Hearing clinics, school health services and occupational doctors need a desktop diagnostic audiometer. It plays pure tones to a patient through earphones or a bone vibrator, can put masking noise in the other ear, and records the quietest tone heard. The patient answers with a hand switch. The operator sits at a desk and watches the patient, so the tone level, the masking level and twelve everyday commands must be found by touch. The command that sounds the tone must make no click, which would cue the patient. Results of both ears appear as a colour chart.

It is used indoors at 15 to 35 °C, all working day, and wiped with disinfectant between patients. IEC 60601-1 and IEC 60645-1 apply. Speech tests are not needed. This is a middle-priced instrument.

The maker builds small electronic instruments. Its shop can't form sheet thinner than 0.25 mm, and its board tester runs only one supply per board.

| Target | Value |
|---|---|
| Yearly volume | 1,500 |
| Width × depth × height | at most 330 × 230 × 95 mm |
| Mass without adaptor | at most 1.3 kg |
| Slope of operating face | 5 to 15° |
| Chart area | at least 140 × 75 mm |
| Force to work a command | under 5 N |
| Hand loads to survive | 25 N on a command, 50 N push on a level control |
| Tone level | −10 to 120 dB HL, steps of 5 dB or less |
| Supply | external medical adaptor, 5 V, 5.5 × 2.1 mm plug; under 7 W |
| Cables | four 6.35 mm plugs with grips up to 20 mm, side by side; one USB type B |
| PC circuits to patient circuits | 8 mm creepage |

The designer's answer:

**Two hands, one chart, eyes on the patient**

The operator's hands do the work while the eyes are elsewhere. That gives me three things to place on one sloping face: a picture, two level controls and twelve commands.

The picture comes first, because it sets the width. A 5 inch display shows about 108 × 65 mm and misses the chart area. A 7 inch one shows 154 × 86 mm in an outline of 164.9 × 100 mm. With a knob at each side, the face needs a film 261 mm wide and the case comes to 292 mm. A 10 inch display is about 70 mm wider, which makes 362 mm against a limit of 330. So it is 7 inch, with touch glass for the rarer commands.

The level range is 130 dB, or 26 steps of 5 dB. On a 60 mm slider the steps would be 2.3 mm apart, and its slot would let fluid in. A single-turn control of 300° would put them 11.5° apart. I take endless encoders with 20 detents: 18° a step, and the whole range in 1.3 turns. Firmware sets the end stops.

I slope the face at 10°. At 15° about the same middle its rear edge would stand 9 mm higher, at 90 mm, close to the height limit.

**Twelve keys without a gap**

Commands on the touch glass can't be found by feel. Separate key caps of 16 mm would each leave a 64 mm gap round them, 768 mm in all, open to disinfectant. So the keys are pillows embossed 0.5 mm high in one unbroken polyester film, open only at the window and the knobs. Finding the keys by touch is to be tried with operators. The shop's forming limit makes the film 0.26 mm thick. Thinner film would click more crisply.

Under the film lie adhesive, a retainer, a spacer, a 0.8 mm FR-4 circuit and a soft adhesive backing. From circuit to key film there is 0.75 mm. Eleven keys have a bought 3 N snap dome 0.45 mm high with a 0.3 mm dot, which together just fill that room. The dome is 0.08 mm thick, so the stroke is 0.37 mm. The tone key has no dome: a conductive rubber pill 0.5 mm thick hangs under the film and closes after 0.25 mm, with no dome to click. Channels in the spacer join each group of three keys, so that displaced air has somewhere to go.

The film lies 0.1 mm below the shell's face, which shields its edge. A printed film circuit would serve as well as FR-4, but the laminate gives the domes a flat base and comes off the same line as the other boards.

**Knobs that take a push and keep fluid out**

Each encoder is clamped by its M7 nut to a 2.5 mm seat in the shell, between two ribs 12.3 mm apart that stop its 12 mm body from turning. The push goes through the nut into the shell, not into a circuit board. A collar stands 2 mm above the face inside each knob, so fluid on the film doesn't run to the bush.

The knob is moulded ABS, 37 mm across at its base, with a turned aluminium ring and a bonded cap. A barbed spring clip grips the flatted shaft. The hub stops on the shoulder of the flat, over about 3.6 mm², so a 50 N push gives 50 / 3.6 = 14 MPa, about a third of ABS's yield at some 40 MPa.

**A wedge that opens straight**

A folded steel case has about 0.17 m² of sheet. Even at 0.8 mm that is 0.17 × 0.0008 × 7850 = 1.07 kg. The display adds 0.23 kg and its bracket about 0.13 kg, which breaks the mass limit. I mould two shells in flame-retardant ABS with 2.5 mm walls. At 1,500 a year I want moulds without slides, and that shapes both halves:

- The top shell is pulled square to the sloping face, so bosses, posts and encoder seats all follow one direction.
- The bottom shell is pulled upright, but its four case screws lean 10°. Each screw well is a cone with its axis halfway between the two directions and sides at 6°, so it clears the pull and the screwdriver by 1° each.
- The rear opening runs out at the seam. A separate 2 mm ABS panel drops into upright grooves and surrounds the sockets. Being plastic, it joins no socket to another.

The case screws are M3 × 8 into flanged brass inserts. The well's seat bears on the insert's flange, so tightening can't draw the insert out.

The bottom shell's front drops steeply, so that the flat underside runs to 92 mm forward of the middle and the front feet bear out to 90 mm. A hand leaning on the front edge tips the console at about 10.3 × 90 / 9 = 103 N, twice the heaviest push in the brief. A raked front with a flat underside of only 61 mm would keep the feet back at 59 mm, and 10.3 × 59 / 40 = 15 N would tip it.

The display floats between a 1 mm foam gasket and two 5 mm foam pads. Gasket and pads have nearly equal areas (about 2,900 and 2,960 mm²), so both give by about the same share, 32%. A bracket of 1 mm galvanised steel, laser-cut and bent four times, holds the pads and carries the processor board.

**Quiet tones beside a PC**

The audio board holds power inlet, converter, attenuators, amplifiers and the four jacks, with a tinned steel can over the small signals. The PC port could share that board, but it needs a supply of its own, and the tester runs one per board. So it gets a separate card in a notch of the audio board. Only the light of two couplers crosses its 8 mm bare strip. Couplers and copper aren't in the model yet.

The jacks are 24 mm apart, which leaves 4 mm between 20 mm grips.

Displays, encoders, domes, sockets, switch, inserts, screws and feet are bought. Adhesive layers and foam are cut on steel-rule dies.

**Putting it together**

Inserts go into the top shell first. The keypad is laid up on two pins through its knob holes and bonded in its recess. Encoders, soldered to their boards, come from below and get their nuts from above. Gasket, display, bracket and processor board follow. Separately, the rear panel goes over the audio board's jacks, and nuts and switch are fitted. That unit drops into the bottom shell, then the PC card slides its socket into the panel. Leads are plugged in, the halves close on four screws, and feet and knobs go on last.

**Against the brief**

| Target | Verdict |
|---|---|
| Size | Met: 292 × 208 × 83.5 mm, the height taken over the knobs |
| Mass | Met with bare boards, at 1.05 kg; the parts on them have 0.25 kg left and must be added up |
| Slope | Met: 10° |
| Chart area | Met: 154 × 86 mm; the window is 87 × 155 mm |
| Command force | To be tested; a dome alone takes 3 N, and the film adds to it; over 5 N, it needs a lighter dome |
| Hand loads | To be tested. A 25 N press puts 25 / 7.1 = 3.5 MPa under a dome's dot, and the hub is safe under a central push; a push on the knob's rim, the shell's flex and the encoder's own thrust limit are open and must be worked out |
| Tone level | 5 dB a detent by design; step accuracy, range and noise floor to be tested |
| Supply | 5 W planned, 3 W of it in the display; the other 2 W must be added up. I leave out vents, since top and sides warm by only about 5 W / (0.11 m² × 8 W/m²K) = 6 K |
| Cables | Met: 24 mm jack pitch, 19 mm from the nearest jack to the power socket, and 26 mm from there to the USB socket |
| Creepage | 8 mm on the card's strip. The two boards' edges are only 4.5 mm apart, so copper must stay back from both; to be checked on the artwork |
| Volume | Not costed; moulds for 1,500 a year must be weighed against a middle price |
| Silent tone command | No dome in it; to be tested by ear |
| Standards, disinfectant, 15 to 35 °C | To be tested |

These weak spots stay open. A heavy lean still tips the console: about 103 N on the front edge, and 10.3 × 122 / 24 = 52 N on a side edge. That can trap fingers or send it off the desk. The feet must move 7 mm outward, which gives 10.3 × 129 / 17 = 78 N at the sides; the rest needs a risk analysis. Presses on the keys are harmless: even a knob's rim, 3.5 mm outside the feet, takes 10.3 × 122 / 3.5 = 359 N to tip it.

The tone key's stroke is short and light, and the thick film softens the other clicks. Operators must try both; a thinner pill lengthens the stroke. The window is sealed by foam and the case seam not at all, so this is a console to wipe, not to flood.

The top shell is down to little over 1 mm outside the lip's rebate; if samples prove weak there, the lip must move inward. The rear wall is about 4 mm thick beside the panel's grooves, where it may sink a little and would then need coring out. Encoders and the bonded keypad will wear, and a worn keypad is replaced whole. Their rated cycles must be checked against all-day use.

design.py (build123d, millimetres) builds the pieces and their assembly, and ends with product, the parts list, where each made piece names the folder of its shop programs. Its other words: bodies: what moves as one, the first standing still; joins: how the copies of a body hold; joints: a tree, each at 0 in the pose drawn; holds_by: the pair that keeps a setting, or hand, or load; flexible: thin and springy; stops: copies that meet at the end of a range; springs: their two ends; cables: drawn only; order: each copy with the way it comes from, and how far; show: about six seconds of the product at work; flexes: a piece that bends as the hinge; yearly: how many are made in a year; spec: the ratings, loads, sizes and flows of such a product. Part 1 of 2:

FILE: design.py
"""Desktop diagnostic audiometer: a wedge console with a 7 inch touch display, two level knobs and twelve membrane keys."""
import math
from functools import cache

from build123d import *


UP = (Align.CENTER, Align.CENTER, Align.MIN)
DOWN = (Align.CENTER, Align.CENTER, Align.MAX)


def corners(x, y):
    return [(i * x, j * y) for i in (-1, 1) for j in (-1, 1)]


# Case. The top shell and all that it carries are drawn square to the panel, whose face is their z = 0.
SLOPE, PANEL_Z = 10, 64  # the panel's slope, and the height of its middle
PANEL = Location((0, 0, PANEL_Z), (0, SLOPE, 0))
WALL, RIB, ROOT_R = 2.5, 1.4, 0.6
SEAM_TILT, SEAM_DROP, REVEAL = 5, 17, 0.5  # the seam slopes half as much as the panel
FOOT_D, FOOT_H = 12, 3
FEET = [(x, y) for x in (-88, 85) for y in (-117, 117)]  # the front feet stand close to the edge, to bear a leaning hand
SEAM_Z = PANEL_Z - SEAM_DROP - REVEAL
FLOOR_Z = FOOT_H + WALL
# Rows: share of the way to the seam, rear, front, half width, rear corner radius, front corner radius. Rear face and underside
TOP_ROWS = [(0, -102, 84.5, 132.5, 1, 1.5), (0.2, -102.3, 92, 137.5, 1.2, 2.5), (0.43, -102.7, 97.6, 142, 1.4, 3.5),
            (0.7, -103.1, 100.9, 145.1, 1.5, 4), (1, -103.5, 102, 146, 1.5, 4)]
HOOD_ROWS = [(1, -103.5, -101, 146, 1.5, 0.4), (1.3, -103.4, -101.1, 145.2, 1.4, 0.4), (1.55, -103.3, -101.2, 143.2, 1.3, 0.4)]
TUB_ROWS = [(0, -101.6, 92, 131.5, 3, 8), (0.08, -101.8, 93.8, 134.5, 3, 7), (0.3, -102.2, 96, 140, 2.5, 6),
            (0.63, -102.9, 97.8, 144.3, 2, 5), (1, -103.6, 99, 146, 1.5, 4)]
LIP_INSET, LIP_T, LIP_H, LIP_PLAY = 2, 1, 2, 0.25  # the top shell keeps over 1.1 outside its rebate
CASE_SCREWS = corners(57, 100)
CASE_BOSS_D, CASE_BOSS_H, INSERT_D, INSERT_L = 8, 10, 4, 5
FLANGE_D, FLANGE_T = 6, 0.6  # a well's seat bears on the insert's flange, so the screw can't draw the insert out
WELL_D, WELL_TAPER, WELL_HOLE = 8, 6, 3.8  # the wells take the driver at the panel's slope
SEAT_WASHER = (7, 3.2, 0.5)  # spreads a case screw's load on the plastic
POST_D, PILOT_D, SCREW_HOLE = 6, 2.3, 3.4  # for 2.9 thread-forming screws
FLOOR_RIBS_X, FLOOR_RIBS_Y, FLOOR_RIB_H = (-40, 25), (-50, 35), 3
GUSSETS_Y = (-75, -25, 25, 75)

# Display: a stock 7 inch panel with a touch glass in front and their controller on the back. It floats between a foam gasket and two foam pads.
DISPLAY, ACTIVE, DISPLAY_T, GLASS_T = (100, 164.9), (85.92, 154.08), 5.7, 1
TOUCH_T = 1.4  # the touch glass's share of the thickness
DISPLAY_AT = (-2.26, 1.49)  # the outline's middle from the active area's middle
CONTROLLER, CONTROLLER_AT = (40, 64, 4.5), (2, 0)  # its tail leaves toward the rear
WINDOW, RIM = (87, 155), 1.5
POCKET_PLAY, POCKET_WALL, FENCE_H = 0.3, 2, 4
GASKET_T, PAD, PAD_X, SQUEEZE = 1, (10, 148, 5), 39, 0.32  # equal areas of one foam, so both give by the same share

# Keypad, from the top down: one unbroken film with embossed keys seals the face. Its layers are laid up on two pins through the knob holes.
KEYPAD, KEYPAD_R, KEYPAD_PLAY = (165, 261), 1.5, 0.3
OVERLAY_SINK, OVERLAY_T, ADHESIVE_T, RETAINER_T, SPACER_T, CIRCUIT_T = 0.1, 0.26, 0.05, 0.05, 0.15, 0.8
BACKING_T = 0.25  # soft acrylic adhesive, thick enough to let the shell grow against the circuit
OVERLAY_Z = -OVERLAY_SINK - OVERLAY_T
ADHESIVE_Z = OVERLAY_Z - ADHESIVE_T
RETAINER_Z = ADHESIVE_Z - RETAINER_T
SPACER_Z = RETAINER_Z - SPACER_T
CIRCUIT_Z = SPACER_Z - CIRCUIT_T
RECESS_Z = CIRCUIT_Z - BACKING_T
TRAY_Z = RECESS_Z - WALL
KEY, KEY_R, KEY_PROUD, KEY_SLOPE, KEY_PITCH = 16, 3.5, 0.5, 45, 22
KEY_X, KEY_Y, THIRD_KEY_Y = 66, 115.5, 69.5
KEY_GROUPS = [[(x, s * y) for x, y in group] for group in (
    [(-KEY_X + KEY_PITCH, KEY_Y), (-KEY_X, KEY_Y), (-KEY_X, KEY_Y - KEY_PITCH)],
    [(KEY_X, KEY_Y), (KEY_X, KEY_Y - KEY_PITCH), (KEY_X, THIRD_KEY_Y)]) for s in (-1, 1)]
KEYS = [key for group in KEY_GROUPS for key in group]
*DOME_KEYS, SIGNAL_KEY = KEYS
KEY_MARGIN = 1.5  # film left free of adhesive round each key
KEY_ROOM = OVERLAY_Z + KEY_PROUD - SPACER_Z  # from the circuit up to a key's film
DOME_D, DOME_H, DOME_T, DOME_PLAY, CHANNEL_W = 12, 0.45, 0.08, 0.25, 3
DOT_D, DOT_H = 3, 0.3  # a dome comes with an actuator dot, which just reaches the film
DOME_LAP = 0.75  # the retainer holds only the ends of a dome's legs
PILL_D, PILL_T = 8, 0.5  # the signal key has a rubber contact and no dome, since a click would cue the patient
KEY_TRAVEL, SIGNAL_TRAVEL = DOME_H - DOME_T, KEY_ROOM - PILL_T
LEAD_AT, LEAD_SLOT = (38, -104), (10, 16)  # the keypad's plug

# Knobs, on 11 mm encoders: M7 x 0.75 bush, 6 mm shaft with a flat at 4.5.
KNOBS, KNOB_GAP = [(-3, -107), (-3, 107)], 1
KNOB_D, KNOB_TOP_D, KNOB_H, KNOB_EDGE = 37, 32.6, 15.5, 0.8
FLUTES, FLUTE_D, FLUTE_DEPTH, FLUTE_LEAN = 10, 4, 0.6, 5.5
RING_D, RING_BORE = 30.2, 26.6
RING_H, LEAD_IN, KNOB_WALL, CAP_WALL, HUB_D, COLLAR_D = 3, 0.3, 1.6, 1.5, 10, 20
CAP_H, CAP_LEAD_IN, GLUE_GAP = 2.4, 0.5, 0.2
CAP_D = RING_BORE - GLUE_GAP
CLIP_T, CLIP_L, CLIP_BOW, BARB = 0.35, 9, 0.2, 0.3  # a spring D-clip: its barbs bite in the hub, its bowed side presses on the flat
HUB_GRIP, GRIP_L = 0.05, 3  # the bore's interference on the clip, and its straight length
ENCODER_W, ENCODER_H, BUSH_D, BUSH_L, BUSH_PLATE = 12, 6.5, 7, 7, 2.5
SHAFT_D, SHAFT_L, FLAT, FLAT_L, NECK_D = 6, 20, 4.5, 10, 5
ENCODER_PINS, ENCODER_LUGS, LUG_SLOT = [(-2.5, -7.5), (0, -7.5), (2.5, -7.5)], [(-5.6, 0), (5.6, 0)], (1.6, 2.6)
ENCODER_Z, ENCODER_PLAY = -5.75, 0.15  # its body lies between two ribs under a sunk seat
HUB_END = ENCODER_Z + SHAFT_L - FLAT_L  # hub and clip stop on the flat's shoulder
WASHER_D, WASHER_T, NUT_T, SPANNER_HOLE = 12, 0.5, 2, 16
DAM_D, DAM_H, DAM_PLAY = 19, 2, 0.4  # a collar inside each knob keeps cleaning fluid from the bush
BOARD_T = 1.6
ENCODER_BOARD, ENCODER_BOARD_AT, ENCODER_PLUG = (34, 24), (7, 0), (17.5, 0)

# Display bracket and processor board.
POCKET_Z = ADHESIVE_Z - WALL
GLASS_Z = POCKET_Z - GASKET_T * (1 - SQUEEZE)
PAD_GAP = PAD[2] * (1 - SQUEEZE)
BRACKET_Z = GLASS_Z - DISPLAY_T - PAD_GAP
BRACKET_T, BEND_R, BRACKET_L, BRACKET_W, WEB_W, BRACKET_DROP = 1, 1, 150, 126, 92, 9
BRACKET_SCREWS, BRACKET_HOLE = corners(57, 55), 3.8  # the holes take up the scatter of four bends
WEB_WINDOW, WEB_WINDOW_AT = (56, 72), (-3, 0)  # for the controller and its tail
STANDOFF_D, STANDOFF_L = 4.2, 8
PROCESSOR, PROCESSOR_AT, PROCESSOR_SCREWS = (64, 100), (8, 0), corners(27, 45)
PROCESSOR_PLUGS = {"display": (-26.5, 0), "ribbon": (23, 0), "keypad": (14, 43), "left knob": (-10, 43), "right knob": (-10, -43)}

# Rear panel, audio board and USB board, drawn from the panel's inner face: x along it, y into the case.
REAR_X, REAR_T, REAR_W, REAR_H = -96.9, 2, 196, 48.5  # plastic, so that it joins no socket to another
LEDGE_W, LEDGE_L = 187.6, 5  # the panel's top edge reaches back to the top shell's wall
REAR_PLAY, EDGE_PLAY = 0.2, 0.7  # at the panel's faces and edges: the jack nuts set its place
OPENING_W, SILL_H, GUIDE_T = 184, 3, 2.2
POST_H = 8
AUDIO, AUDIO_AT, AUDIO_NOTCH = (151, 90), (7.5, 45.5), (-34.5, 49)  # the USB board lies in the notch
AUDIO_SCREWS = [(-26.5, 49), (77.5, 6), (26, 36), (-62, 85), (22.5, 85), (77.5, 85)]
AUDIO_PLUGS = {"ribbon": (-40, 70), "switch": (-62, 54.5), "serial": (-51.5, 54.5)}
JACKS = [(-10 + 24 * k, 0) for k in range(4)]  # response, bone, left, right; for 6.35 mm plugs
JACK, JACK_AXIS, JACK_THREAD, JACK_NOSE, JACK_BORE = (18, 30, 17), 8.5, 9, 5, 6.45
JACK_TAGS, JACK_PEGS = [(-6.35, 22), (0, 22), (6.35, 22)], [(-7, 3), (7, 3)]
DC_FACE, DC_AXIS, DC_FRONT = (9, 11), 6.5, 13.7  # for a 5.5 x 2.1 plug
DC_AT = (-29, DC_FRONT - REAR_T)  # flush with the panel, so that any plug seats
DC_TABS = [Location((0, 0)), Location((0, -6)), Location((4.7, -3), 90)]
USB, USB_FRONT = (12, 16.5, 11), 15  # USB type B
USB_AT = (-55, USB_FRONT - REAR_T)
USB_CARD, USB_CARD_AT, USB_SCREWS, USB_PLUG = (32, 44), (0, 9.5), [(11.5, -6), (-11.5, 27)], (4, 27.5)  # from the socket
BARRIER, BARRIER_Y = 8, 17  # the creepage between the PC's copper and all that leads to the patient
USB_PINS, USB_LEGS = [(x, y) for x in (-1.25, 1.25) for y in (0, -2)], [(-6.02, -4.71), (6.02, -4.71)]
SWITCH_AT, SWITCH_CUT, SWITCH_DEPTH, SWITCH_TABS, SWITCH_TILT = (-80, 17), (19.2, 13), 12.5, [(0, 0), (7, 0)], 10
SHIELD, SHIELD_AT, SHIELD_T, SHIELD_R, SHIELD_RELIEF = (46, 30, 6), (-6, 72), 0.5, 0.5, 0.5
BOARD_RISE = POST_H + BOARD_T - EDGE_PLAY  # from the rear panel's lower edge to the board's top

# Places.
REAR = Location((REAR_X, 0, FLOOR_Z), (0, 0, -90))
REAR_PANEL = REAR * Location((0, 0, EDGE_PLAY), (90, 0, 0))
AUDIO_BOARD = REAR * Pos(0, 0, POST_H)
AUDIO_TOP = AUDIO_BOARD * Pos(0, 0, BOARD_T)
USB_BOARD = AUDIO_BOARD * Pos(USB_AT)
USB_TOP = USB_BOARD * Pos(0, 0, BOARD_T)
SWITCH = REAR_PANEL * Location((*SWITCH_AT, REAR_T), (0, 0, 90))
FLIP = Rot(180, 0, 0)
BRACKET = PANEL * Pos(*DISPLAY_AT, BRACKET_Z)
PROCESSOR_BOARD = BRACKET * Pos(*PROCESSOR_AT, -STANDOFF_L) * FLIP
ENCODERS = [PANEL * Pos(*at, ENCODER_Z) for at in KNOBS]
CASE_SEATS = [PANEL * Pos(*at, TRAY_Z - CASE_BOSS_H - FLANGE_T) for at in CASE_SCREWS]


def grown(size, margin):
    return size[0] + 2 * margin, size[1] + 2 * margin


def level(builder, z):
    """The round edges that lie at a height."""
    return builder.edges().filter_by(GeomType.CIRCLE).filter_by_position(Axis.Z, z - 0.01, z + 0.01)


def seam_depth(x, middle):
    """How deep a shell is at x: both grow shallower toward the front."""
    return middle - x * math.tan(math.radians(SEAM_TILT))


def outline(z, tilt, rear, front, side, r_rear, r_front):
    """A shell's outline on a tilted plane."""
    stretch = 1 / math.cos(math.radians(tilt))
    with BuildSketch(Plane(Location((0, 0, z), (0, tilt, 0)))) as plan:
        with Locations(((rear + front) / 2 * stretch, 0)):
            Rectangle((front - rear) * stretch, 2 * side)
        fillet(plan.vertices().group_by(Axis.X)[0], r_rear)
        fillet(plan.vertices().group_by(Axis.X)[-1], r_front)
    return plan.sketch


def shell_body(rows, face, seam, wall=0):
    """The solid between a shell's flat face and its seam, or the room that lies a wall's thickness inside it."""
    way, plans = math.copysign(1, seam - face), []
    for k, (share, rear, front, side, r_rear, r_front) in enumerate(rows):
        before, after = rows[max(k - 1, 0)], rows[min(k + 1, len(rows) - 1)]
        lift = wall * (1 - share)

        def inset(column, x):
            rise, run = (after[0] - before[0]) * seam_depth(x, abs(seam - face)), after[column] - before[column]
            return wall if share == 1 else (wall * math.hypot(rise, run) - lift * run) / rise

        plans.append(outline(face + share * (seam - face) + way * lift, way * share * SEAM_TILT, rear + wall, front - inset(2, front),
                             side - inset(3, 0), max(r_rear - wall, 0.8), max(r_front - wall, 0.8)))
    with BuildPart() as body:
        loft(plans)
    return body.part


def top_body(wall=0):
    return shell_body(TOP_ROWS, 0, -SEAM_DROP, wall)


def tub_body(wall=0):
    return shell_body(TUB_ROWS, FOOT_H, SEAM_Z, wall)


def seam_outline(inset, rise=0):
    """The bottom shell's outline at the seam, set in from its skin."""
    _, rear, front, side, _, r_front = TUB_ROWS[-1]
    return outline(SEAM_Z + rise, SEAM_TILT, rear + inset, front - inset, side - inset, 0.8, r_front + 1.5 - inset)


def rebate():
    """The room in the top shell's edge for the bottom shell's lip."""
    with BuildPart() as room:
        extrude(seam_outline(LIP_INSET - LIP_PLAY), amount=LIP_H + LIP_PLAY, dir=(0, 0, 1))
    return PANEL.inverse() * room.part


def well(grow):
    """A screw well under its seat: it opens both along the mould's pull and along the screw."""
    depth = PANEL_Z
    with BuildPart() as cone:
        with BuildSketch(Plane.XY.offset(grow - WALL)):
            Circle(WELL_D / 2 + grow)
        with BuildSketch(Plane.XY.offset(-depth)):
            with Locations((depth * math.tan(math.radians(SLOPE / 2)), 0)):
                Circle(WELL_D / 2 + grow + depth * math.tan(math.radians(WELL_TAPER)))
        loft()
    return cone.part


def opening():
    """The rear wall's opening: it runs out at the seam, so that the mould needs no slide."""
    with BuildPart() as notch:
        with BuildSketch(Plane.XY.offset(FLOOR_Z + SILL_H)):
            with Locations((REAR_X - REAR_T - 2, 0)):
                Rectangle(4, OPENING_W)
        extrude(amount=PANEL_Z, taper=-3)
    return notch.part


@cache
def make_top_shell():
    with BuildPart() as shell:
        add(top_body())
        add(top_body(WALL), mode=Mode.SUBTRACT)
        loft([outline(-SEAM_DROP * share, -SEAM_TILT * share, *row) for share, *row in HOOD_ROWS])
        add(rebate(), mode=Mode.SUBTRACT)
        with BuildSketch(Plane.XY.offset(TRAY_Z)):  # the tray under the keypad
            RectangleRounded(*grown(KEYPAD, WALL), KEYPAD_R + WALL)
        extrude(amount=-TRAY_Z - WALL / 2, taper=-6)
        with BuildSketch(Plane.XY.offset(TRAY_Z)):  # a fence round the display
            with Locations(DISPLAY_AT):
                RectangleRounded(*grown(DISPLAY, POCKET_PLAY + RIB), RIB)
        extrude(amount=-FENCE_H)
        with BuildSketch(Plane.XY.offset(POCKET_Z)):
            with Locations(DISPLAY_AT):
                Rectangle(*grown(DISPLAY, POCKET_PLAY))
        extrude(amount=-DISPLAY_T, taper=-1, mode=Mode.SUBTRACT)
        with BuildSketch():  # the overlay's seat leaves a rim round the window
            RectangleRounded(*grown(KEYPAD, KEYPAD_PLAY), KEYPAD_R + KEYPAD_PLAY)
            RectangleRounded(*grown(WINDOW, RIM), RIM + 0.3, mode=Mode.SUBTRACT)
        extrude(amount=ADHESIVE_Z, mode=Mode.SUBTRACT)
        with BuildSketch(Plane.XY.offset(ADHESIVE_Z)):
            RectangleRounded(*grown(KEYPAD, KEYPAD_PLAY), KEYPAD_R + KEYPAD_PLAY)
            with Locations(DISPLAY_AT):
                RectangleRounded(*grown(DISPLAY, POCKET_PLAY + POCKET_WALL), 3.5, mode=Mode.SUBTRACT)
        extrude(amount=RECESS_Z - ADHESIVE_Z, mode=Mode.SUBTRACT)
        with BuildSketch(Plane.XY.offset(POCKET_Z)):
            RectangleRounded(*WINDOW, 0.8)
        extrude(amount=-POCKET_Z, taper=-3, mode=Mode.SUBTRACT)
        with BuildSketch(Plane.XY.offset(RECESS_Z)):
            with Locations(LEAD_AT):
                RectangleRounded(*LEAD_SLOT, 2)
        extrude(amount=-WALL, mode=Mode.SUBTRACT)
        with Locations(*KNOBS):
            with Locations((0, 0, RECESS_Z)):
                Cone(DAM_D / 2, DAM_D / 2 - 0.1, DAM_H - RECESS_Z, align=UP)
            with Locations((0, 0, ENCODER_Z)):
                Cone(SPANNER_HOLE / 2 + WALL - 0.5, SPANNER_HOLE / 2 + WALL, TRAY_Z - ENCODER_Z, align=UP)
                Cylinder(BUSH_D / 2 + 0.1, WALL, align=UP, mode=Mode.SUBTRACT)
                with GridLocations(ENCODER_W + 2 * ENCODER_PLAY + RIB, 0, 2, 1):
                    Box(RIB, ENCODER_W - 2, BUSH_PLATE, align=DOWN)
            with Locations((0, 0, ENCODER_Z + WALL)):
                Cone(SPANNER_HOLE / 2, SPANNER_HOLE / 2 + 0.1, DAM_H - ENCODER_Z - WALL, align=UP, mode=Mode.SUBTRACT)
        with Locations((0, 0, TRAY_Z)), Locations(*CASE_SCREWS):
            Cone(CASE_BOSS_D / 2, CASE_BOSS_D / 2 + 0.2, CASE_BOSS_H, align=DOWN)
            Cylinder(INSERT_D / 2, CASE_BOSS_H, align=DOWN, mode=Mode.SUBTRACT)
        post_h = TRAY_Z - BRACKET_Z + BRACKET_DROP
        with Locations((*DISPLAY_AT, TRAY_Z - post_h)), Locations(*BRACKET_SCREWS):
            Cone(POST_D / 2, POST_D / 2 + 0.2, post_h, align=UP)
            Cone(PILOT_D / 2, PILOT_D / 2 - 0.12, post_h - 1, align=UP, mode=Mode.SUBTRACT)
        fillet(level(shell, TRAY_Z).filter_by(lambda edge: edge.is_closed and round(2 * edge.radius - 0.4, 2) in (POST_D, CASE_BOSS_D)), ROOT_R)
        panel_top = PANEL.inverse() * REAR_PANEL * Pos(0, REAR_H + EDGE_PLAY, -REAR_PLAY)
        foot = panel_top.position.Z - 4
        with BuildPart():  # gussets stiffen the rear wall and hook over the rear panel's top edge
            with BuildSketch(Plane.XY.offset(foot)):
                with Locations(*[(TOP_ROWS[-1][1] + WALL - 0.5, y) for y in GUSSETS_Y]):
                    Rectangle(12, 1, align=(Align.MIN, Align.CENTER))
            extrude(amount=-foot - WALL / 2, taper=-0.6)
            with Locations(panel_top):
                Box(REAR_W, REAR_H, 20, align=(Align.CENTER, Align.MAX, Align.MIN), mode=Mode.SUBTRACT)
    return shell.part


@cache
def make_bottom_shell():
    with BuildPart() as shell:
        add(tub_body())
        _, _, front, side, _, _ = TUB_ROWS[-1]
        extrude(seam_outline(LIP_INSET), amount=LIP_H, dir=(0, 0, 1))
        with BuildPart(mode=Mode.SUBTRACT):  # the wall thickens under the lip
            add(tub_body(WALL))
            loft([seam_outline(LIP_INSET + LIP_T + 1, -PANEL_Z), seam_outline(LIP_INSET + LIP_T)], mode=Mode.INTERSECT)
        extrude(seam_outline(LIP_INSET + LIP_T), amount=LIP_H, dir=(0, 0, 1), mode=Mode.SUBTRACT)
        with BuildPart():
            with Locations(*CASE_SEATS):
                add(well(WALL))
            split(bisect_by=Plane.XY.offset(FLOOR_Z - 1))
        with BuildPart():
            with BuildSketch(Plane.XY.offset(FLOOR_Z - 0.5)):
                with Locations(*[(x, 0) for x in FLOOR_RIBS_X]):
                    Rectangle(RIB, 2 * side)
                with Locations(*[((FLOOR_RIBS_X[0] + front) / 2, y) for y in FLOOR_RIBS_Y]):
                    Rectangle(front - FLOOR_RIBS_X[0], RIB)
            extrude(amount=FLOOR_RIB_H)
            with BuildSketch(Plane(REAR * Pos(0, 0, -0.5))):  # upright grooves hold the rear panel's ends over their whole height
                with Locations((0, REAR_PLAY + GUIDE_T)):
                    Rectangle(REAR_W + 2 * (EDGE_PLAY + GUIDE_T), 10, align=(Align.CENTER, Align.MAX))
                with Locations((0, -REAR_T / 2)):
                    Rectangle(REAR_W + 2 * EDGE_PLAY, REAR_T + 2 * REAR_PLAY, mode=Mode.SUBTRACT)
                Rectangle(OPENING_W - 4, 20, mode=Mode.SUBTRACT)
                Rectangle(REAR_W - 6, 10, align=(Align.CENTER, Align.MIN), mode=Mode.SUBTRACT)
            extrude(amount=REAR_H + EDGE_PLAY + 0.5, taper=0.55)
            add(tub_body(WALL / 2), mode=Mode.INTERSECT)
        with Locations(*CASE_SEATS):
            add(well(0), mode=Mode.SUBTRACT)
        with Locations(*[(seat * Pos(0, 0, -WALL / 2)).position for seat in CASE_SEATS]):
            Cylinder(WELL_HOLE / 2, 2 * WALL, mode=Mode.SUBTRACT)
        add(opening(), mode=Mode.SUBTRACT)
        with Locations(*[AUDIO_BOARD * Pos(at) for at in AUDIO_SCREWS], *[USB_BOARD * Pos(at) for at in USB_SCREWS]):
            Cone(POST_D / 2 + 0.2, POST_D / 2, POST_H, align=DOWN)
            Cone(PILOT_D / 2 - 0.1, PILOT_D / 2, POST_H + 1, align=DOWN, mode=Mode.SUBTRACT)
        fillet(level(shell, FLOOR_Z).filter_by(lambda edge: edge.is_closed and edge.radius > POST_D / 2), ROOT_R)
    return shell.part

def inner_layer():
    """The outline of the keypad's hidden layers: they pass round the display and the collars under the knobs."""
    with BuildSketch() as plan:
        RectangleRounded(*grown(KEYPAD, -0.3), KEYPAD_R)
        with Locations((DISPLAY_AT[0], 0)):  # symmetric, so that a layer may lie either side up
            RectangleRounded(*grown((DISPLAY[0], DISPLAY[1] + 2 * DISPLAY_AT[1]), POCKET_PLAY + POCKET_WALL + 0.4), 3.9, mode=Mode.SUBTRACT)
        with Locations(*KNOBS):
            Circle(DAM_D / 2 + DAM_PLAY, mode=Mode.SUBTRACT)
    return plan.sketch


def outer_layer():
    """The outline of the overlay and its adhesive: they reach the rim round the window."""
    with BuildSketch() as plan:
        RectangleRounded(*KEYPAD, KEYPAD_R)
        RectangleRounded(*grown(WINDOW, RIM + KEYPAD_PLAY), RIM + 0.3 + KEYPAD_PLAY, mode=Mode.SUBTRACT)
        with Locations(*KNOBS):
            Circle(DAM_D / 2 + DAM_PLAY, mode=Mode.SUBTRACT)
    return plan.sketch


def pillows(z):
    """The keys' embossed shapes, on a face of the film."""
    with BuildPart() as keys:
        with BuildSketch(Plane.XY.offset(z)), Locations(*KEYS):
            RectangleRounded(KEY, KEY, KEY_R)
        extrude(amount=KEY_PROUD, taper=KEY_SLOPE)
    return keys.part


def make_overlay():
    with BuildPart() as overlay:
        extrude(outer_layer(), amount=OVERLAY_T)
        add(pillows(OVERLAY_T))
        add(pillows(0), mode=Mode.SUBTRACT)
    return overlay.part


def make_overlay_adhesive():
    with BuildPart() as adhesive:
        with BuildSketch():
            add(outer_layer())
            with Locations(*KEYS):
                RectangleRounded(*grown((KEY, KEY), KEY_MARGIN), KEY_R + KEY_MARGIN, mode=Mode.SUBTRACT)
        extrude(amount=ADHESIVE_T)
    return adhesive.part


def make_dome_retainer():
    with BuildPart() as retainer:
        with BuildSketch():
            add(inner_layer())
            with Locations(*KEYS):
                Circle(DOME_D / 2 - DOME_LAP, mode=Mode.SUBTRACT)
        extrude(amount=RETAINER_T)
    return retainer.part


def make_dome_spacer():
    with BuildPart() as spacer:
        with BuildSketch():
            add(inner_layer())
            with Locations(*KEYS):
                Circle(DOME_D / 2 + DOME_PLAY, mode=Mode.SUBTRACT)
            for first, middle, last in KEY_GROUPS:  # channels take the air that a dome displaces
                SlotCenterPoint((Vector(first) + middle) / 2, middle, CHANNEL_W, mode=Mode.SUBTRACT)
                SlotCenterPoint((Vector(last) + middle) / 2, middle, CHANNEL_W, mode=Mode.SUBTRACT)
        extrude(amount=SPACER_T)
    return spacer.part


def make_keypad_circuit():
    with BuildPart() as circuit:
        extrude(inner_layer(), amount=CIRCUIT_T)
    return circuit.part


def make_keypad_backing():
    with BuildPart() as backing:
        with BuildSketch():
            add(inner_layer())
            with Locations(LEAD_AT):
                RectangleRounded(*LEAD_SLOT, 2, mode=Mode.SUBTRACT)
        extrude(amount=BACKING_T)
    return backing.part


def make_snap_dome():
    with BuildPart() as dome:
        with BuildSketch(Plane.XZ):
            with BuildLine():
                TangentArc((0, DOME_H), (DOME_D / 2, DOME_T), tangent=(1, 0))
                TangentArc((0, DOME_H - DOME_T), (DOME_D / 2, 0), tangent=(1, 0))
                Line((0, DOME_H), (0, DOME_H - DOME_T))
                Line((DOME_D / 2, DOME_T), (DOME_D / 2, 0))
            make_face()
        revolve(axis=Axis.Z)
        with PolarLocations(0.75 * DOME_D, 4, 45):  # four legs
            Cylinder(0.38 * DOME_D, 2, mode=Mode.SUBTRACT)
    return dome.part


def make_disc(d, thickness):
    with BuildPart() as disc:
        Cylinder(d / 2, thickness, align=DOWN)
    return disc.part


def flatted(margin):
    """The section of a 6 mm shaft with a flat at 4.5, grown all round."""
    with BuildSketch() as section:
        Circle(SHAFT_D / 2 + margin)
        with Locations((0, FLAT - SHAFT_D / 2 + margin)):
            Rectangle(2 * SHAFT_D, SHAFT_D, align=(Align.CENTER, Align.MIN), mode=Mode.SUBTRACT)
    return section.sketch


def make_knob():
    deck, hub_end = KNOB_H - RING_H, HUB_END - KNOB_GAP
    with BuildPart() as knob:
        Cone(KNOB_D / 2, KNOB_TOP_D / 2, KNOB_H, align=UP)
        fillet(knob.edges().group_by(Axis.Z)[-1], KNOB_EDGE)
        with PolarLocations(KNOB_D / 2 - FLUTE_DEPTH + FLUTE_D / 2, FLUTES, 180 / FLUTES):  # flutes run out toward the top
            Cylinder(FLUTE_D / 2, 2 * KNOB_H, rotation=(0, -FLUTE_LEAN, 0), mode=Mode.SUBTRACT)
        with BuildSketch():
            Circle(KNOB_D / 2 - KNOB_WALL - 0.3)
        extrude(amount=deck - KNOB_WALL, taper=7, mode=Mode.SUBTRACT)
        with Locations((0, 0, hub_end)):
            Cone(HUB_D / 2, HUB_D / 2 + 0.2, deck - hub_end, align=UP)
        fillet(level(knob, deck - KNOB_WALL), ROOT_R)
        with Locations((0, 0, deck)):
            Cylinder((RING_D + GLUE_GAP) / 2, RING_H, align=UP, mode=Mode.SUBTRACT)
            Cone(COLLAR_D / 2 + 0.6, COLLAR_D / 2 + 0.5, RING_H - CAP_WALL, align=UP)  # the cap is bonded on this collar
            Cone(COLLAR_D / 2 - 0.6, COLLAR_D / 2 - 0.5, RING_H - CAP_WALL, align=UP, mode=Mode.SUBTRACT)
        with BuildSketch(Plane.XY.offset(deck - GRIP_L)) as bore:
            add(flatted(CLIP_T - HUB_GRIP / 2))
        extrude(amount=GRIP_L, mode=Mode.SUBTRACT)
        extrude(bore.sketch, amount=GRIP_L - deck, taper=-0.55, mode=Mode.SUBTRACT)
    return knob.part


def make_knob_ring():
    with BuildPart() as ring:
        Cylinder(RING_D / 2, RING_H, align=UP)
        chamfer(ring.edges().filter_by(GeomType.CIRCLE), LEAD_IN)
        Cylinder(RING_BORE / 2, RING_H, align=UP, mode=Mode.SUBTRACT)
    return ring.part


def make_knob_cap():
    with BuildPart() as cap:
        Cone(CAP_D / 2 - 0.14, CAP_D / 2, CAP_LEAD_IN, align=UP)
        extrude(cap.faces().sort_by(Axis.Z)[-1], amount=CAP_H - CAP_LEAD_IN)
        with BuildSketch():
            Circle(CAP_D / 2 - CAP_WALL)
        extrude(amount=CAP_H - CAP_WALL, taper=3, mode=Mode.SUBTRACT)
        fillet(level(cap, CAP_H - CAP_WALL), ROOT_R)
    return cap.part


def make_display_gasket():
    with BuildPart() as gasket:
        with BuildSketch():
            with Locations(DISPLAY_AT):
                RectangleRounded(*DISPLAY, 1)
            RectangleRounded(*grown(WINDOW, 0.2), 1, mode=Mode.SUBTRACT)
        extrude(amount=GASKET_T)
    return gasket.part


def make_display_pad():
    with BuildPart() as pad:
        with BuildSketch():
            RectangleRounded(*PAD[:2], 2)
        extrude(amount=PAD[2])
    return pad.part


def make_display_bracket():
    """A hat section: the web carries the pads behind the display, the brims lie on the shell's posts."""
    web, brim, mid = (WEB_W - BRACKET_T) / 2, BRACKET_W / 2, -BRACKET_T / 2
    with BuildPart() as bracket:
        with BuildSketch(Plane.XZ):
            with BuildLine():
                FilletPolyline((-brim, mid - BRACKET_DROP), (-web, mid - BRACKET_DROP), (-web, mid), (web, mid),
                               (web, mid - BRACKET_DROP), (brim, mid - BRACKET_DROP), radius=BEND_R + BRACKET_T / 2)
            trace(line_width=BRACKET_T)
        extrude(amount=BRACKET_L / 2, both=True)
        fillet(bracket.edges().filter_by(Axis.Z).filter_by(lambda edge: abs(edge.center().X) > brim - 1), 3)
        with BuildSketch():
            with Locations(*BRACKET_SCREWS):
                Circle(BRACKET_HOLE / 2)
            with Locations(PROCESSOR_AT), Locations(*PROCESSOR_SCREWS):
                Circle(STANDOFF_D / 2)
            with Locations(WEB_WINDOW_AT):
                RectangleRounded(*WEB_WINDOW, 3)
        extrude(amount=-BRACKET_DROP - BRACKET_T, mode=Mode.SUBTRACT)
    return bracket.part


def make_rear_panel():
    with BuildPart() as panel:
        with BuildSketch():
            RectangleRounded(REAR_W, REAR_H, 1.5, align=(Align.CENTER, Align.MIN))
            with Locations(*[(x, BOARD_RISE + JACK_AXIS) for x, _ in JACKS]):
                Circle(JACK_THREAD / 2 + 0.25, mode=Mode.SUBTRACT)
            with Locations((DC_AT[0], BOARD_RISE + DC_FACE[1] / 2)):
                RectangleRounded(*grown(DC_FACE, 0.5), 0.8, mode=Mode.SUBTRACT)
            with Locations((USB_AT[0], BOARD_RISE + USB[2] / 2)):
                RectangleRounded(USB[0] + 1, USB[2] + 1, 0.8, mode=Mode.SUBTRACT)
            with Locations(SWITCH_AT):
                RectangleRounded(*SWITCH_CUT, 0.3, rotation=90, mode=Mode.SUBTRACT)
        extrude(amount=REAR_T)
        with BuildSketch(Plane.XY.offset(REAR_T)), Locations((0, REAR_H)):
            Rectangle(LEDGE_W, REAR_T, align=(Align.CENTER, Align.MAX))
        extrude(amount=LEDGE_L, taper=1)
    return panel.part


def make_shield_can():
    """A lid with four skirts, open at the corners."""
    length, width, high = SHIELD
    bend = SHIELD_R + SHIELD_T
    with BuildPart() as can:
        for plane, span, other in ((Plane.XZ, length, width), (Plane.YZ, width, length)):
            side, top = (span - SHIELD_T) / 2, high - SHIELD_T / 2
            with BuildSketch(plane):
                with BuildLine():
                    FilletPolyline((-side, 0), (-side, top), (side, top), (side, 0), radius=SHIELD_R + SHIELD_T / 2)
                trace(line_width=SHIELD_T)
            extrude(amount=other / 2 - bend - SHIELD_RELIEF, both=True)
    return can.part


def make_encoder_board():
    with BuildPart() as board:
        with BuildSketch():
            with Locations(ENCODER_BOARD_AT):
                RectangleRounded(*ENCODER_BOARD, 2)
            with Locations(*ENCODER_PINS):
                Circle(0.5, mode=Mode.SUBTRACT)
            with Locations(*ENCODER_LUGS):
                SlotOverall(*LUG_SLOT[::-1], rotation=90, mode=Mode.SUBTRACT)
        extrude(amount=BOARD_T)
    return board.part


def make_processor_board():
    with BuildPart() as board:
        with BuildSketch():
            RectangleRounded(*PROCESSOR, 2)
            with Locations(*PROCESSOR_SCREWS):
                Circle(SCREW_HOLE / 2, mode=Mode.SUBTRACT)
        extrude(amount=BOARD_T)
    return board.part


def make_usb_board():
    with BuildPart() as board:
        with BuildSketch():
            with Locations(USB_CARD_AT):
                RectangleRounded(*USB_CARD, 2)
            for places, d in ((USB_SCREWS, SCREW_HOLE), (USB_PINS, 0.92), (USB_LEGS, 2.33)):
                with Locations(*places):
                    Circle(d / 2, mode=Mode.SUBTRACT)
        extrude(amount=BOARD_T)
    return board.part


def make_audio_board():
    with BuildPart() as board:
        with BuildSketch() as plan:
            with Locations(AUDIO_AT):
                Rectangle(*AUDIO)
            with Locations(AUDIO_NOTCH):
                Rectangle(*AUDIO, align=Align.MAX, mode=Mode.SUBTRACT)
            fillet(plan.vertices(), 2)
            for origins, places, d in (([(0, 0)], AUDIO_SCREWS, SCREW_HOLE), (JACKS, JACK_TAGS, 1.5), (JACKS, JACK_PEGS, 1.9)):
                with Locations(*origins), Locations(*places):
                    Circle(d / 2, mode=Mode.SUBTRACT)
            with Locations(DC_AT), Locations(*DC_TABS):
                SlotOverall(3, 1, mode=Mode.SUBTRACT)
        extrude(amount=BOARD_T)
    return board.part


# Bought parts.
def make_display():
    with BuildPart() as display:
        with Locations(DISPLAY_AT):
            Box(*DISPLAY, DISPLAY_T - TOUCH_T, align=DOWN)
            with Locations((*CONTROLLER_AT, TOUCH_T - DISPLAY_T)):
                Box(*CONTROLLER, align=DOWN)
        Box(*ACTIVE, GLASS_T, align=DOWN, mode=Mode.SUBTRACT)
    return display.part


def make_display_screen():
    with BuildPart() as screen:
        Box(*ACTIVE, GLASS_T, align=DOWN)
    return screen.part


def make_touch_glass():
    with BuildPart() as glass, Locations(DISPLAY_AT):
        Box(*DISPLAY, TOUCH_T, align=DOWN)
    return glass.part


def make_encoder():
    """The moulded base with its terminals."""
    with BuildPart() as base, Locations((0, 0, -ENCODER_H)):
        Box(ENCODER_W, ENCODER_W, ENCODER_H - BUSH_PLATE, align=UP)
        with Locations((0, 0, 1.7)):
            with Locations(*ENCODER_LUGS):
                Box(0.6, 2.1, 4.7, align=DOWN)
            with Locations(*ENCODER_PINS):
                Box(0.8, 0.4, 5.2, align=DOWN)
                Box(0.8, 2, 0.4, align=(Align.CENTER, Align.MIN, Align.MAX))
    return base.part


def make_encoder_bush():
    with BuildPart() as bush:
        Box(ENCODER_W, ENCODER_W, BUSH_PLATE, align=DOWN)
        Cylinder(BUSH_D / 2, BUSH_L, align=UP)
        Hole(NECK_D / 2 + 0.05)
    return bush.part


def make_encoder_shaft():
    with BuildPart() as shaft:
        with Locations((0, 0, SHAFT_L)):
            Cylinder(SHAFT_D / 2, SHAFT_L - BUSH_L - 0.55, align=DOWN)
            chamfer(shaft.edges().group_by(Axis.Z)[-1], 0.5)
            Cylinder(NECK_D / 2, SHAFT_L + 2.4, align=DOWN)
        with Locations((0, FLAT - SHAFT_D / 2, SHAFT_L)):
            Box(SHAFT_D, SHAFT_D, FLAT_L, align=(Align.CENTER, Align.MIN, Align.MAX), mode=Mode.SUBTRACT)
    return shaft.part


def make_knob_clip():
    flat, middle = FLAT - SHAFT_D / 2, CLIP_L / 2
    with BuildPart() as clip:
        extrude(flatted(CLIP_T), amount=CLIP_L)
        extrude(flatted(0), amount=CLIP_L, mode=Mode.SUBTRACT)
        Box(0.8, SHAFT_D, CLIP_L, align=(Align.CENTER, Align.MAX, Align.MIN), mode=Mode.SUBTRACT)  # the open seam of the rolled strip
        with BuildSketch(Plane.YZ):
            Polygon((flat, 1), (flat, CLIP_L - 1), (flat - CLIP_BOW, middle), align=None)
        extrude(amount=1.5, both=True)
        with BuildSketch(Plane.XZ):
            Polygon((SHAFT_D / 2, middle), (SHAFT_D / 2 + CLIP_T + BARB, middle), (SHAFT_D / 2, CLIP_L - 1), align=None)
            mirror(about=Plane.YZ)
        extrude(amount=0.6, both=True)
    return clip.part


def make_jack():
    with BuildPart() as jack:
        Box(*JACK, align=(Align.CENTER, Align.MIN, Align.MIN))
        chamfer(jack.edges().filter_by(Axis.Y).group_by(Axis.Z)[-1], 1)
        with Locations(Location((0, -JACK_NOSE, JACK_AXIS), (90, 0, 0))):
            Cylinder(JACK_THREAD / 2, JACK_NOSE, align=DOWN)
            Cylinder(JACK_BORE / 2, 32, align=DOWN, mode=Mode.SUBTRACT)
        with Locations(*JACK_PEGS):
            Cylinder(0.9, 1, align=DOWN)
        with Locations(*JACK_TAGS):
            Box(1.2, 0.4, 3.5, align=DOWN)
    return jack.part


def make_power_socket():
    with BuildPart() as socket:
        with Locations((0, -DC_FRONT, 0)):
            Box(DC_FACE[0], 3.5, DC_FACE[1], align=(Align.CENTER, Align.MIN, Align.MIN))
            Box(DC_FACE[0], 14.5, DC_AXIS, align=(Align.CENTER, Align.MIN, Align.MIN))
        with Locations(Location((0, -DC_FRONT, DC_AXIS), (90, 0, 0))):
            Cylinder(4, 14.5, align=DOWN)
            Cylinder(3.2, 9.5, align=DOWN, mode=Mode.SUBTRACT)
            with Locations((0, 0, -1)):
                Cylinder(1, 9, align=DOWN)
        with Locations(*DC_TABS):
            Box(2.4, 0.5, 7)
    return socket.part


def make_usb_socket():
    with BuildPart() as socket:
        with Locations((0, -USB_FRONT, 0)):
            Box(*USB, align=(Align.CENTER, Align.MIN, Align.MIN))
        with BuildSketch(Plane.XZ.offset(USB_FRONT)) as mouth:
            with Locations((0, USB[2] / 2)):
                Rectangle(8.45, 7.78)
                chamfer(mouth.vertices().group_by(Axis.Y)[-1], 1.4)
                Rectangle(5.6, 3.18, mode=Mode.SUBTRACT)
        extrude(amount=-8.9, mode=Mode.SUBTRACT)
        with Locations(*USB_PINS):
            Cylinder(0.3, 3.5, align=DOWN)
        with Locations(*USB_LEGS):
            Box(0.5, 1.8, 7)
    return socket.part


def make_power_switch():
    long, wide = SWITCH_CUT
    with BuildPart() as housing:
        Box(21, 15, 2, align=UP)
        fillet(housing.edges().filter_by(Axis.Z), 1)
        Box(long - 0.3, wide - 0.3, SWITCH_DEPTH, align=DOWN)
        with BuildSketch(Plane.XZ):  # snap wedges
            Polygon((long / 2 - 0.2, 0.7 - REAR_T), (long / 2 - 0.2, -8.1), (long / 2 + 0.55, -1.4 - REAR_T), align=None)
            mirror(about=Plane.YZ)
        extrude(amount=2.9, both=True)
        with Locations((0, 0, -4.6)):
            Box(long - 2.3, wide - 1.7, 10, align=UP, mode=Mode.SUBTRACT)
        with Locations((0, 0, 1)):
            Cylinder(0.65, wide - 0.8, rotation=(90, 0, 0), mode=Mode.SUBTRACT)
        with Locations((0, 0, -SWITCH_DEPTH)), Locations(*SWITCH_TABS):
            Box(0.8, 4.8, 7.5, align=DOWN)
    return housing.part


def make_power_rocker():
    r, wide = SWITCH_CUT[0] / 2 - 1.3, SWITCH_CUT[1]
    tip = 1.3 + r * math.tan(math.radians(SWITCH_TILT))
    with BuildPart() as rocker:
        with BuildSketch(Plane.XZ):
            Circle(r)
            Polygon((0, 1.3), (-r, tip), (-r, -2), (r, -2), (r, tip), align=None, mode=Mode.INTERSECT)
        extrude(amount=wide / 2 - 1, both=True)
        Cylinder(0.6, wide - 0.9, rotation=(90, 0, 0))
    return rocker.part


def make_pan_screw(d, length, head_d):
    with BuildPart() as screw:
        Cylinder(head_d / 2, 2.4, align=UP)
        fillet(screw.edges().group_by(Axis.Z)[-1], 1.2)
        Cylinder(d / 2, length, align=DOWN)
        with Locations((0, 0, 2.4)):
            Box(3, 0.7, 1.5, align=DOWN, mode=Mode.SUBTRACT)
            Box(0.7, 3, 1.5, align=DOWN, mode=Mode.SUBTRACT)
    return screw.part


def make_panel_nut(d, flats):
    with BuildPart() as nut:
        with BuildSketch():
            RegularPolygon(flats / 2, 6, major_radius=False)
            Circle(d / 2, mode=Mode.SUBTRACT)
        extrude(amount=NUT_T)
    return nut.part


def make_sleeve(d, bore, length):
    with BuildPart() as sleeve:
        with BuildSketch():
            Circle(d / 2)
            Circle(bore / 2, mode=Mode.SUBTRACT)
        extrude(amount=length)
    return sleeve.part


def make_insert():
    with BuildPart() as insert:
        Cylinder(FLANGE_D / 2, FLANGE_T, align=DOWN)
        Cylinder(INSERT_D / 2, FLANGE_T + INSERT_L, align=DOWN)
        Hole(3 / 2)
    return insert.part


def make_foot():
    with BuildPart() as foot:
        Cone(FOOT_D / 2 - 1, FOOT_D / 2, FOOT_H, align=DOWN)
    return foot.part


if __name__ == "__main__":
    dome, knob, ring, cap = make_snap_dome(), make_knob(), make_knob_ring(), make_knob_cap()
    dot, pill = make_disc(DOT_D, DOT_H), make_disc(PILL_D, PILL_T)
    encoder, bush, shaft, encoder_board = make_encoder(), make_encoder_bush(), make_encoder_shaft(), make_encoder_board()
    jack, foot, pad, clip, seat_washer = make_jack(), make_foot(), make_display_pad(), make_knob_clip(), make_sleeve(*SEAT_WASHER)
    screw, tapping = make_pan_screw(3, 8, 5.6), make_pan_screw(2.9, 9.5, 5.5)
    insert, standoff = make_insert(), make_sleeve(STANDOFF_D, 3, STANDOFF_L)
    washer, encoder_nut, jack_nut = make_sleeve(WASHER_D, BUSH_D + 0.2, WASHER_T), make_panel_nut(BUSH_D, 10), make_panel_nut(JACK_THREAD, 11)
    assembly = Compound(children=[
        Location() * make_bottom_shell(),  # Bottom shell-1
        PANEL * make_top_shell(),  # Top shell-1
        PANEL * Pos(0, 0, OVERLAY_Z) * make_overlay(),  # Overlay-1
        PANEL * Pos(0, 0, ADHESIVE_Z) * make_overlay_adhesive(),  # Overlay adhesive-1
        PANEL * Pos(0, 0, RETAINER_Z) * make_dome_retainer(),  # Dome retainer-1
        PANEL * Pos(0, 0, SPACER_Z) * make_dome_spacer(),  # Dome spacer-1
        PANEL * Pos(0, 0, CIRCUIT_Z) * make_keypad_circuit(),  # Keypad circuit-1
        PANEL * Pos(0, 0, RECESS_Z) * make_keypad_backing(),  # Keypad backing-1
        *[PANEL * Pos(*at, SPACER_Z) * dome for at in DOME_KEYS],  # Snap dome
        *[PANEL * Pos(*at, SPACER_Z + DOME_H + DOT_H) * dot for at in DOME_KEYS],  # Dome actuator
        PANEL * Pos(*SIGNAL_KEY, SPACER_Z + KEY_ROOM) * pill,  # Contact pill-1
        *[PANEL * Pos(*at, KNOB_GAP) * knob for at in KNOBS],  # Knob

        *[PANEL * Pos(*at, KNOB_GAP + KNOB_H - RING_H) * ring for at in KNOBS],  # Knob ring
        *[PANEL * Pos(*at, KNOB_GAP + KNOB_H - CAP_H) * cap for at in KNOBS],  # Knob cap
        *[PANEL * Pos(*at, HUB_END) * clip for at in KNOBS],  # Knob clip
        *[place * encoder for place in ENCODERS],  # Encoder
        *[place * bush for place in ENCODERS],  # Encoder bush
        *[place * shaft for place in ENCODERS],  # Encoder shaft
        *[place * Pos(0, 0, WALL) * washer for place in ENCODERS],  # Encoder washer
        *[place * Pos(0, 0, WALL + WASHER_T) * encoder_nut for place in ENCODERS],  # Encoder nut
        *[place * Pos(0, 0, -ENCODER_H - BOARD_T) * encoder_board for place in ENCODERS],  # Encoder board
        PANEL * Pos(0, 0, POCKET_Z - GASKET_T) * make_display_gasket(),  # Display gasket-1
        PANEL * Pos(0, 0, GLASS_Z) * make_touch_glass(),  # Touch glass-1
        PANEL * Pos(0, 0, GLASS_Z - TOUCH_T) * make_display(),  # Display-1
        PANEL * Pos(0, 0, GLASS_Z - TOUCH_T) * make_display_screen(),  # Display screen-1
        BRACKET * make_display_bracket(),  # Display bracket-1
        *[BRACKET * Pos(x, 0) * pad for x in (-PAD_X, PAD_X)],  # Display pad
        *[BRACKET * Pos(*at, -BRACKET_DROP - BRACKET_T) * FLIP * tapping for at in BRACKET_SCREWS],  # Tapping screw
        *[BRACKET * Pos(PROCESSOR_AT) * Pos(at) * FLIP * standoff for at in PROCESSOR_SCREWS],  # Standoff
        PROCESSOR_BOARD * make_processor_board(),  # Processor board-1
        *[PROCESSOR_BOARD * Pos(*at, BOARD_T) * screw for at in PROCESSOR_SCREWS],  # Screw
        AUDIO_BOARD * make_audio_board(),  # Audio board-1
        *[AUDIO_TOP * Pos(at) * tapping for at in AUDIO_SCREWS],  # Tapping screw
        *[AUDIO_TOP * Pos(at) * jack for at in JACKS],  # Jack
        AUDIO_TOP * Pos(DC_AT) * make_power_socket(),  # Power socket-1
        AUDIO_TOP * Pos(SHIELD_AT) * make_shield_can(),  # Shield can-1
        USB_BOARD * make_usb_board(),  # USB board-1
        USB_TOP * make_usb_socket(),  # USB socket-1
        *[USB_TOP * Pos(at) * tapping for at in USB_SCREWS],  # Tapping screw
        REAR_PANEL * make_rear_panel(),  # Rear panel-1
        *[REAR_PANEL * Pos(x, BOARD_RISE + JACK_AXIS, REAR_T) * jack_nut for x, _ in JACKS],  # Jack nut
        SWITCH * make_power_switch(),  # Power switch-1
        SWITCH * Location((0, 0, 1), (0, -SWITCH_TILT, 0)) * make_power_rocker(),  # Power rocker-1
        *[seat * FLIP * insert for seat in CASE_SEATS],  # Insert
        *[seat * Pos(0, 0, -WALL) * FLIP * seat_washer for seat in CASE_SEATS],  # Washer
        *[seat * Pos(0, 0, -WALL - SEAT_WASHER[2]) * FLIP * screw for seat in CASE_SEATS],  # Screw
        *[Pos(*at, FOOT_H) * foot for at in FEET],  # Foot
    ])


def copies(name, first, last):
    return [f"{name}-{k}" for k in range(first, last + 1)]


def made(folder, material, finish, **more):
    return {"folder": folder, "material": material, "finish": finish, **more}


def thread(male, d, start, end, pitch=0.75):
    return [{"male": male, "d": d, "pitch": pitch, "from": start, "to": end}]


def point(place, *at):
    return list((place * Pos(at)).position)


def way(place, *along):
    return list(Vector(point(place, *along)) - place.position)


def lead(cores, d, finish, start, end):
    """The cores of a lead. Each end is a place, the plug's middle there, the way out of the plug and the step from core to core."""
    def at(k, sense, place, middle, out, step):
        return ["case", point(place, *(Vector(middle) + Vector(step) * (k - (cores - 1) / 2))), way(place, *(Vector(out) * sense))]

    return [{"d": d, "finish": finish, "through": [at(k, 1, *start), at(k, -1, *end)]} for k in range(cores)]


def plug(name, step, out=(0, 0, 1)):
    return PROCESSOR_BOARD, (*PROCESSOR_PLUGS[name], BOARD_T + 1), out, step


NORMAL, BELOW, REARWARD, ABOVE = way(PANEL, 0, 0, 1), way(PANEL, 0, 0, -1), [-1, 0, 0], [0, 0, 1]
DOMES, DOTS = (copies(name, 1, len(DOME_KEYS)) for name in ("Snap dome", "Dome actuator"))
KEY_JOINTS = [f"key {k}" for k in range(1, len(KEYS))]
KEY_SPAN = KEY / 2 + KEY_MARGIN
SIGNAL_SWING = math.degrees(SIGNAL_TRAVEL / KEY_SPAN)
SIDES = {1: "left knob", 2: "right knob"}
LAYERS = ["Top shell-1", "Keypad backing-1", "Keypad circuit-1", "Dome spacer-1", "Dome retainer-1", "Overlay adhesive-1", "Overlay-1"]
SOCKETS = [*copies("Jack", 1, 4), "Power socket-1"]
ENCODER_UNIT = "incremental encoder EC11 with M7 bush, 20 detents, flatted shaft 6 x 20"
DISPLAY_UNIT = "7 inch TFT display 800 x 480 with capacitive touch glass, SPI graphics and touch controller board on its back and LED backlight, 5 V 3 W"
DOME_UNIT = "four-legged snap dome 12 mm with actuator dot, 3 N, 0.4 mm travel"
SWITCH_UNIT = "snap-in rocker switch, unmarked, for a 19.2 x 13 cut-out, 1-pole, 6 A"

product = {
    "name": "Desktop diagnostic audiometer",
    "yearly": 1500,
    "pieces": {
        "Top shell": made("top_shell", "ABS V0", "#eeebe4 plastic"),
        "Bottom shell": made("bottom_shell", "ABS V0", "#eeebe4 plastic"),
        "Overlay": made("overlay", "PET", "#2b2b2d plastic", flexible=True),  # the keys' white and yellow are print
        "Overlay adhesive": made("overlay_adhesive", "PET", "clear"),
        "Dome retainer": made("dome_retainer", "PET", "clear", flexible=True),
        "Dome spacer": made("dome_spacer", "PET", "white plastic"),
        "Keypad circuit": made("keypad_circuit", "FR4", "green plastic"),
        "Keypad backing": made("keypad_backing", "PET", "white plastic"),
        "Knob": made("knob", "ABS", "#1d1d1f plastic"),
        "Knob ring": made("knob_ring", "aluminium 6061-T6", "aluminium"),
        "Knob cap": made("knob_cap", "ABS", "#2b2b2d plastic"),
        "Display gasket": made("display_gasket", "foam", "black foam"),
        "Display pad": made("display_pad", "foam", "black foam"),
        "Display bracket": made("display_bracket", "galvanised steel DX51D", "zinc steel"),
        "Rear panel": made("rear_panel", "ABS V0", "#eeebe4 plastic"),
        "Shield can": made("shield_can", "steel DC01", "tinned"),
        "Encoder board": made("encoder_board", "FR4", "green plastic"),
        "Processor board": made("processor_board", "FR4", "green plastic"),
        "Audio board": made("audio_board", "FR4", "green plastic"),
        "USB board": made("usb_board", "FR4", "green plastic"),
        "Snap dome": {"bought": DOME_UNIT, "material": "stainless spring steel 301", "finish": "nickel", "flexible": True},
        "Dome actuator": {"bought": DOME_UNIT, "material": "pet", "finish": "white plastic"},
        "Contact pill": {"bought": "self-adhesive carbon contact pill 8 x 0.5, conductive silicone", "material": "silicone", "finish": "black rubber"},
        "Knob clip": {"bought": "barbed knob clip for a 6 mm D shaft, 9 long", "material": "spring steel", "finish": "blackened steel", "flexible": True},
        "Display": {"bought": DISPLAY_UNIT, "material": "steel", "finish": "black plastic", "grams": 140},
        "Display screen": {"bought": DISPLAY_UNIT, "material": "glass", "finish": "#8398ab plastic", "grams": 35},  # the colour of the lit glass
        "Touch glass": {"bought": DISPLAY_UNIT, "material": "glass", "finish": "clear", "grams": 55},
        "Encoder": {"bought": ENCODER_UNIT, "material": "pbt", "finish": "black plastic", "grams": 1},
        "Encoder bush": {"bought": ENCODER_UNIT, "material": "zinc", "finish": "zinc steel", "grams": 3, "threads": thread(True, BUSH_D, [0, 0, 0.5], [0, 0, BUSH_L])},
        "Encoder shaft": {"bought": ENCODER_UNIT, "material": "aluminium", "finish": "aluminium", "grams": 1.4},
        "Encoder washer": {"bought": "toothed panel washer 7.2 x 12 x 0.5", "material": "steel", "finish": "zinc steel"},  # drawn without its teeth
        "Encoder nut": {"bought": "thin panel nut M7x0.75, hexagon 10, 2 thick, brass", "material": "brass", "finish": "nickel", "threads": thread(False, BUSH_D, [0, 0, 0], [0, 0, NUT_T])},
        "Jack": {"bought": "audio jack socket for boards 6.35 mm, stereo, with M9x0.75 bush", "material": "pa6, glass-filled", "finish": "black plastic", "grams": 8,
                 "threads": thread(True, JACK_THREAD, [0, 0, JACK_AXIS], [0, -JACK_NOSE, JACK_AXIS])},  # bush and tags are metal, drawn as one with the body
        "Jack nut": {"bought": "thin panel nut M9x0.75, hexagon 11, 2 thick, brass", "material": "brass", "finish": "nickel", "threads": thread(False, JACK_THREAD, [0, 0, 0], [0, 0, NUT_T])},
        "Power socket": {"bought": "DC barrel socket 5.5 x 2.1, for boards, 24 V 2.5 A", "material": "pbt", "finish": "black plastic", "grams": 1.7},
        "USB socket": {"bought": "USB type B socket for boards", "material": "brass", "finish": "nickel", "grams": 3.5},
        "Power switch": {"bought": SWITCH_UNIT, "material": "pa66", "finish": "black plastic", "grams": 2.8},
        "Power rocker": {"bought": SWITCH_UNIT, "material": "pa66", "finish": "black plastic", "grams": 0.9},
        "Screw": {"bought": "ISO7045 M3x8"},
        "Washer": {"bought": "ISO7089 M3"},
        "Tapping screw": {"bought": "TAPPING 2.9x9.5"},
        "Standoff": {"bought": "STANDOFF M3x8"},
        "Insert": {"bought": "flanged heat-set insert M3, 5 long, flange 6 x 0.6", "material": "brass", "finish": "brass",
                   "threads": thread(False, 3, [0, 0, 0], [0, 0, -FLANGE_T - INSERT_L], 0.5)},
        "Foot": {"bought": "FOOT 12x3"},
    },
    "bodies": {
        "case": ["Bottom shell-1"],
        **{name: [f"{piece}-{k}" for piece in ("Knob", "Knob ring", "Knob cap", "Knob clip", "Encoder shaft")] for k, name in SIDES.items()},
        **{name: [dot] for name, dot in zip(KEY_JOINTS, DOTS)},
        "signal key": ["Contact pill-1"],
        "rocker": ["Power rocker-1"],
    },
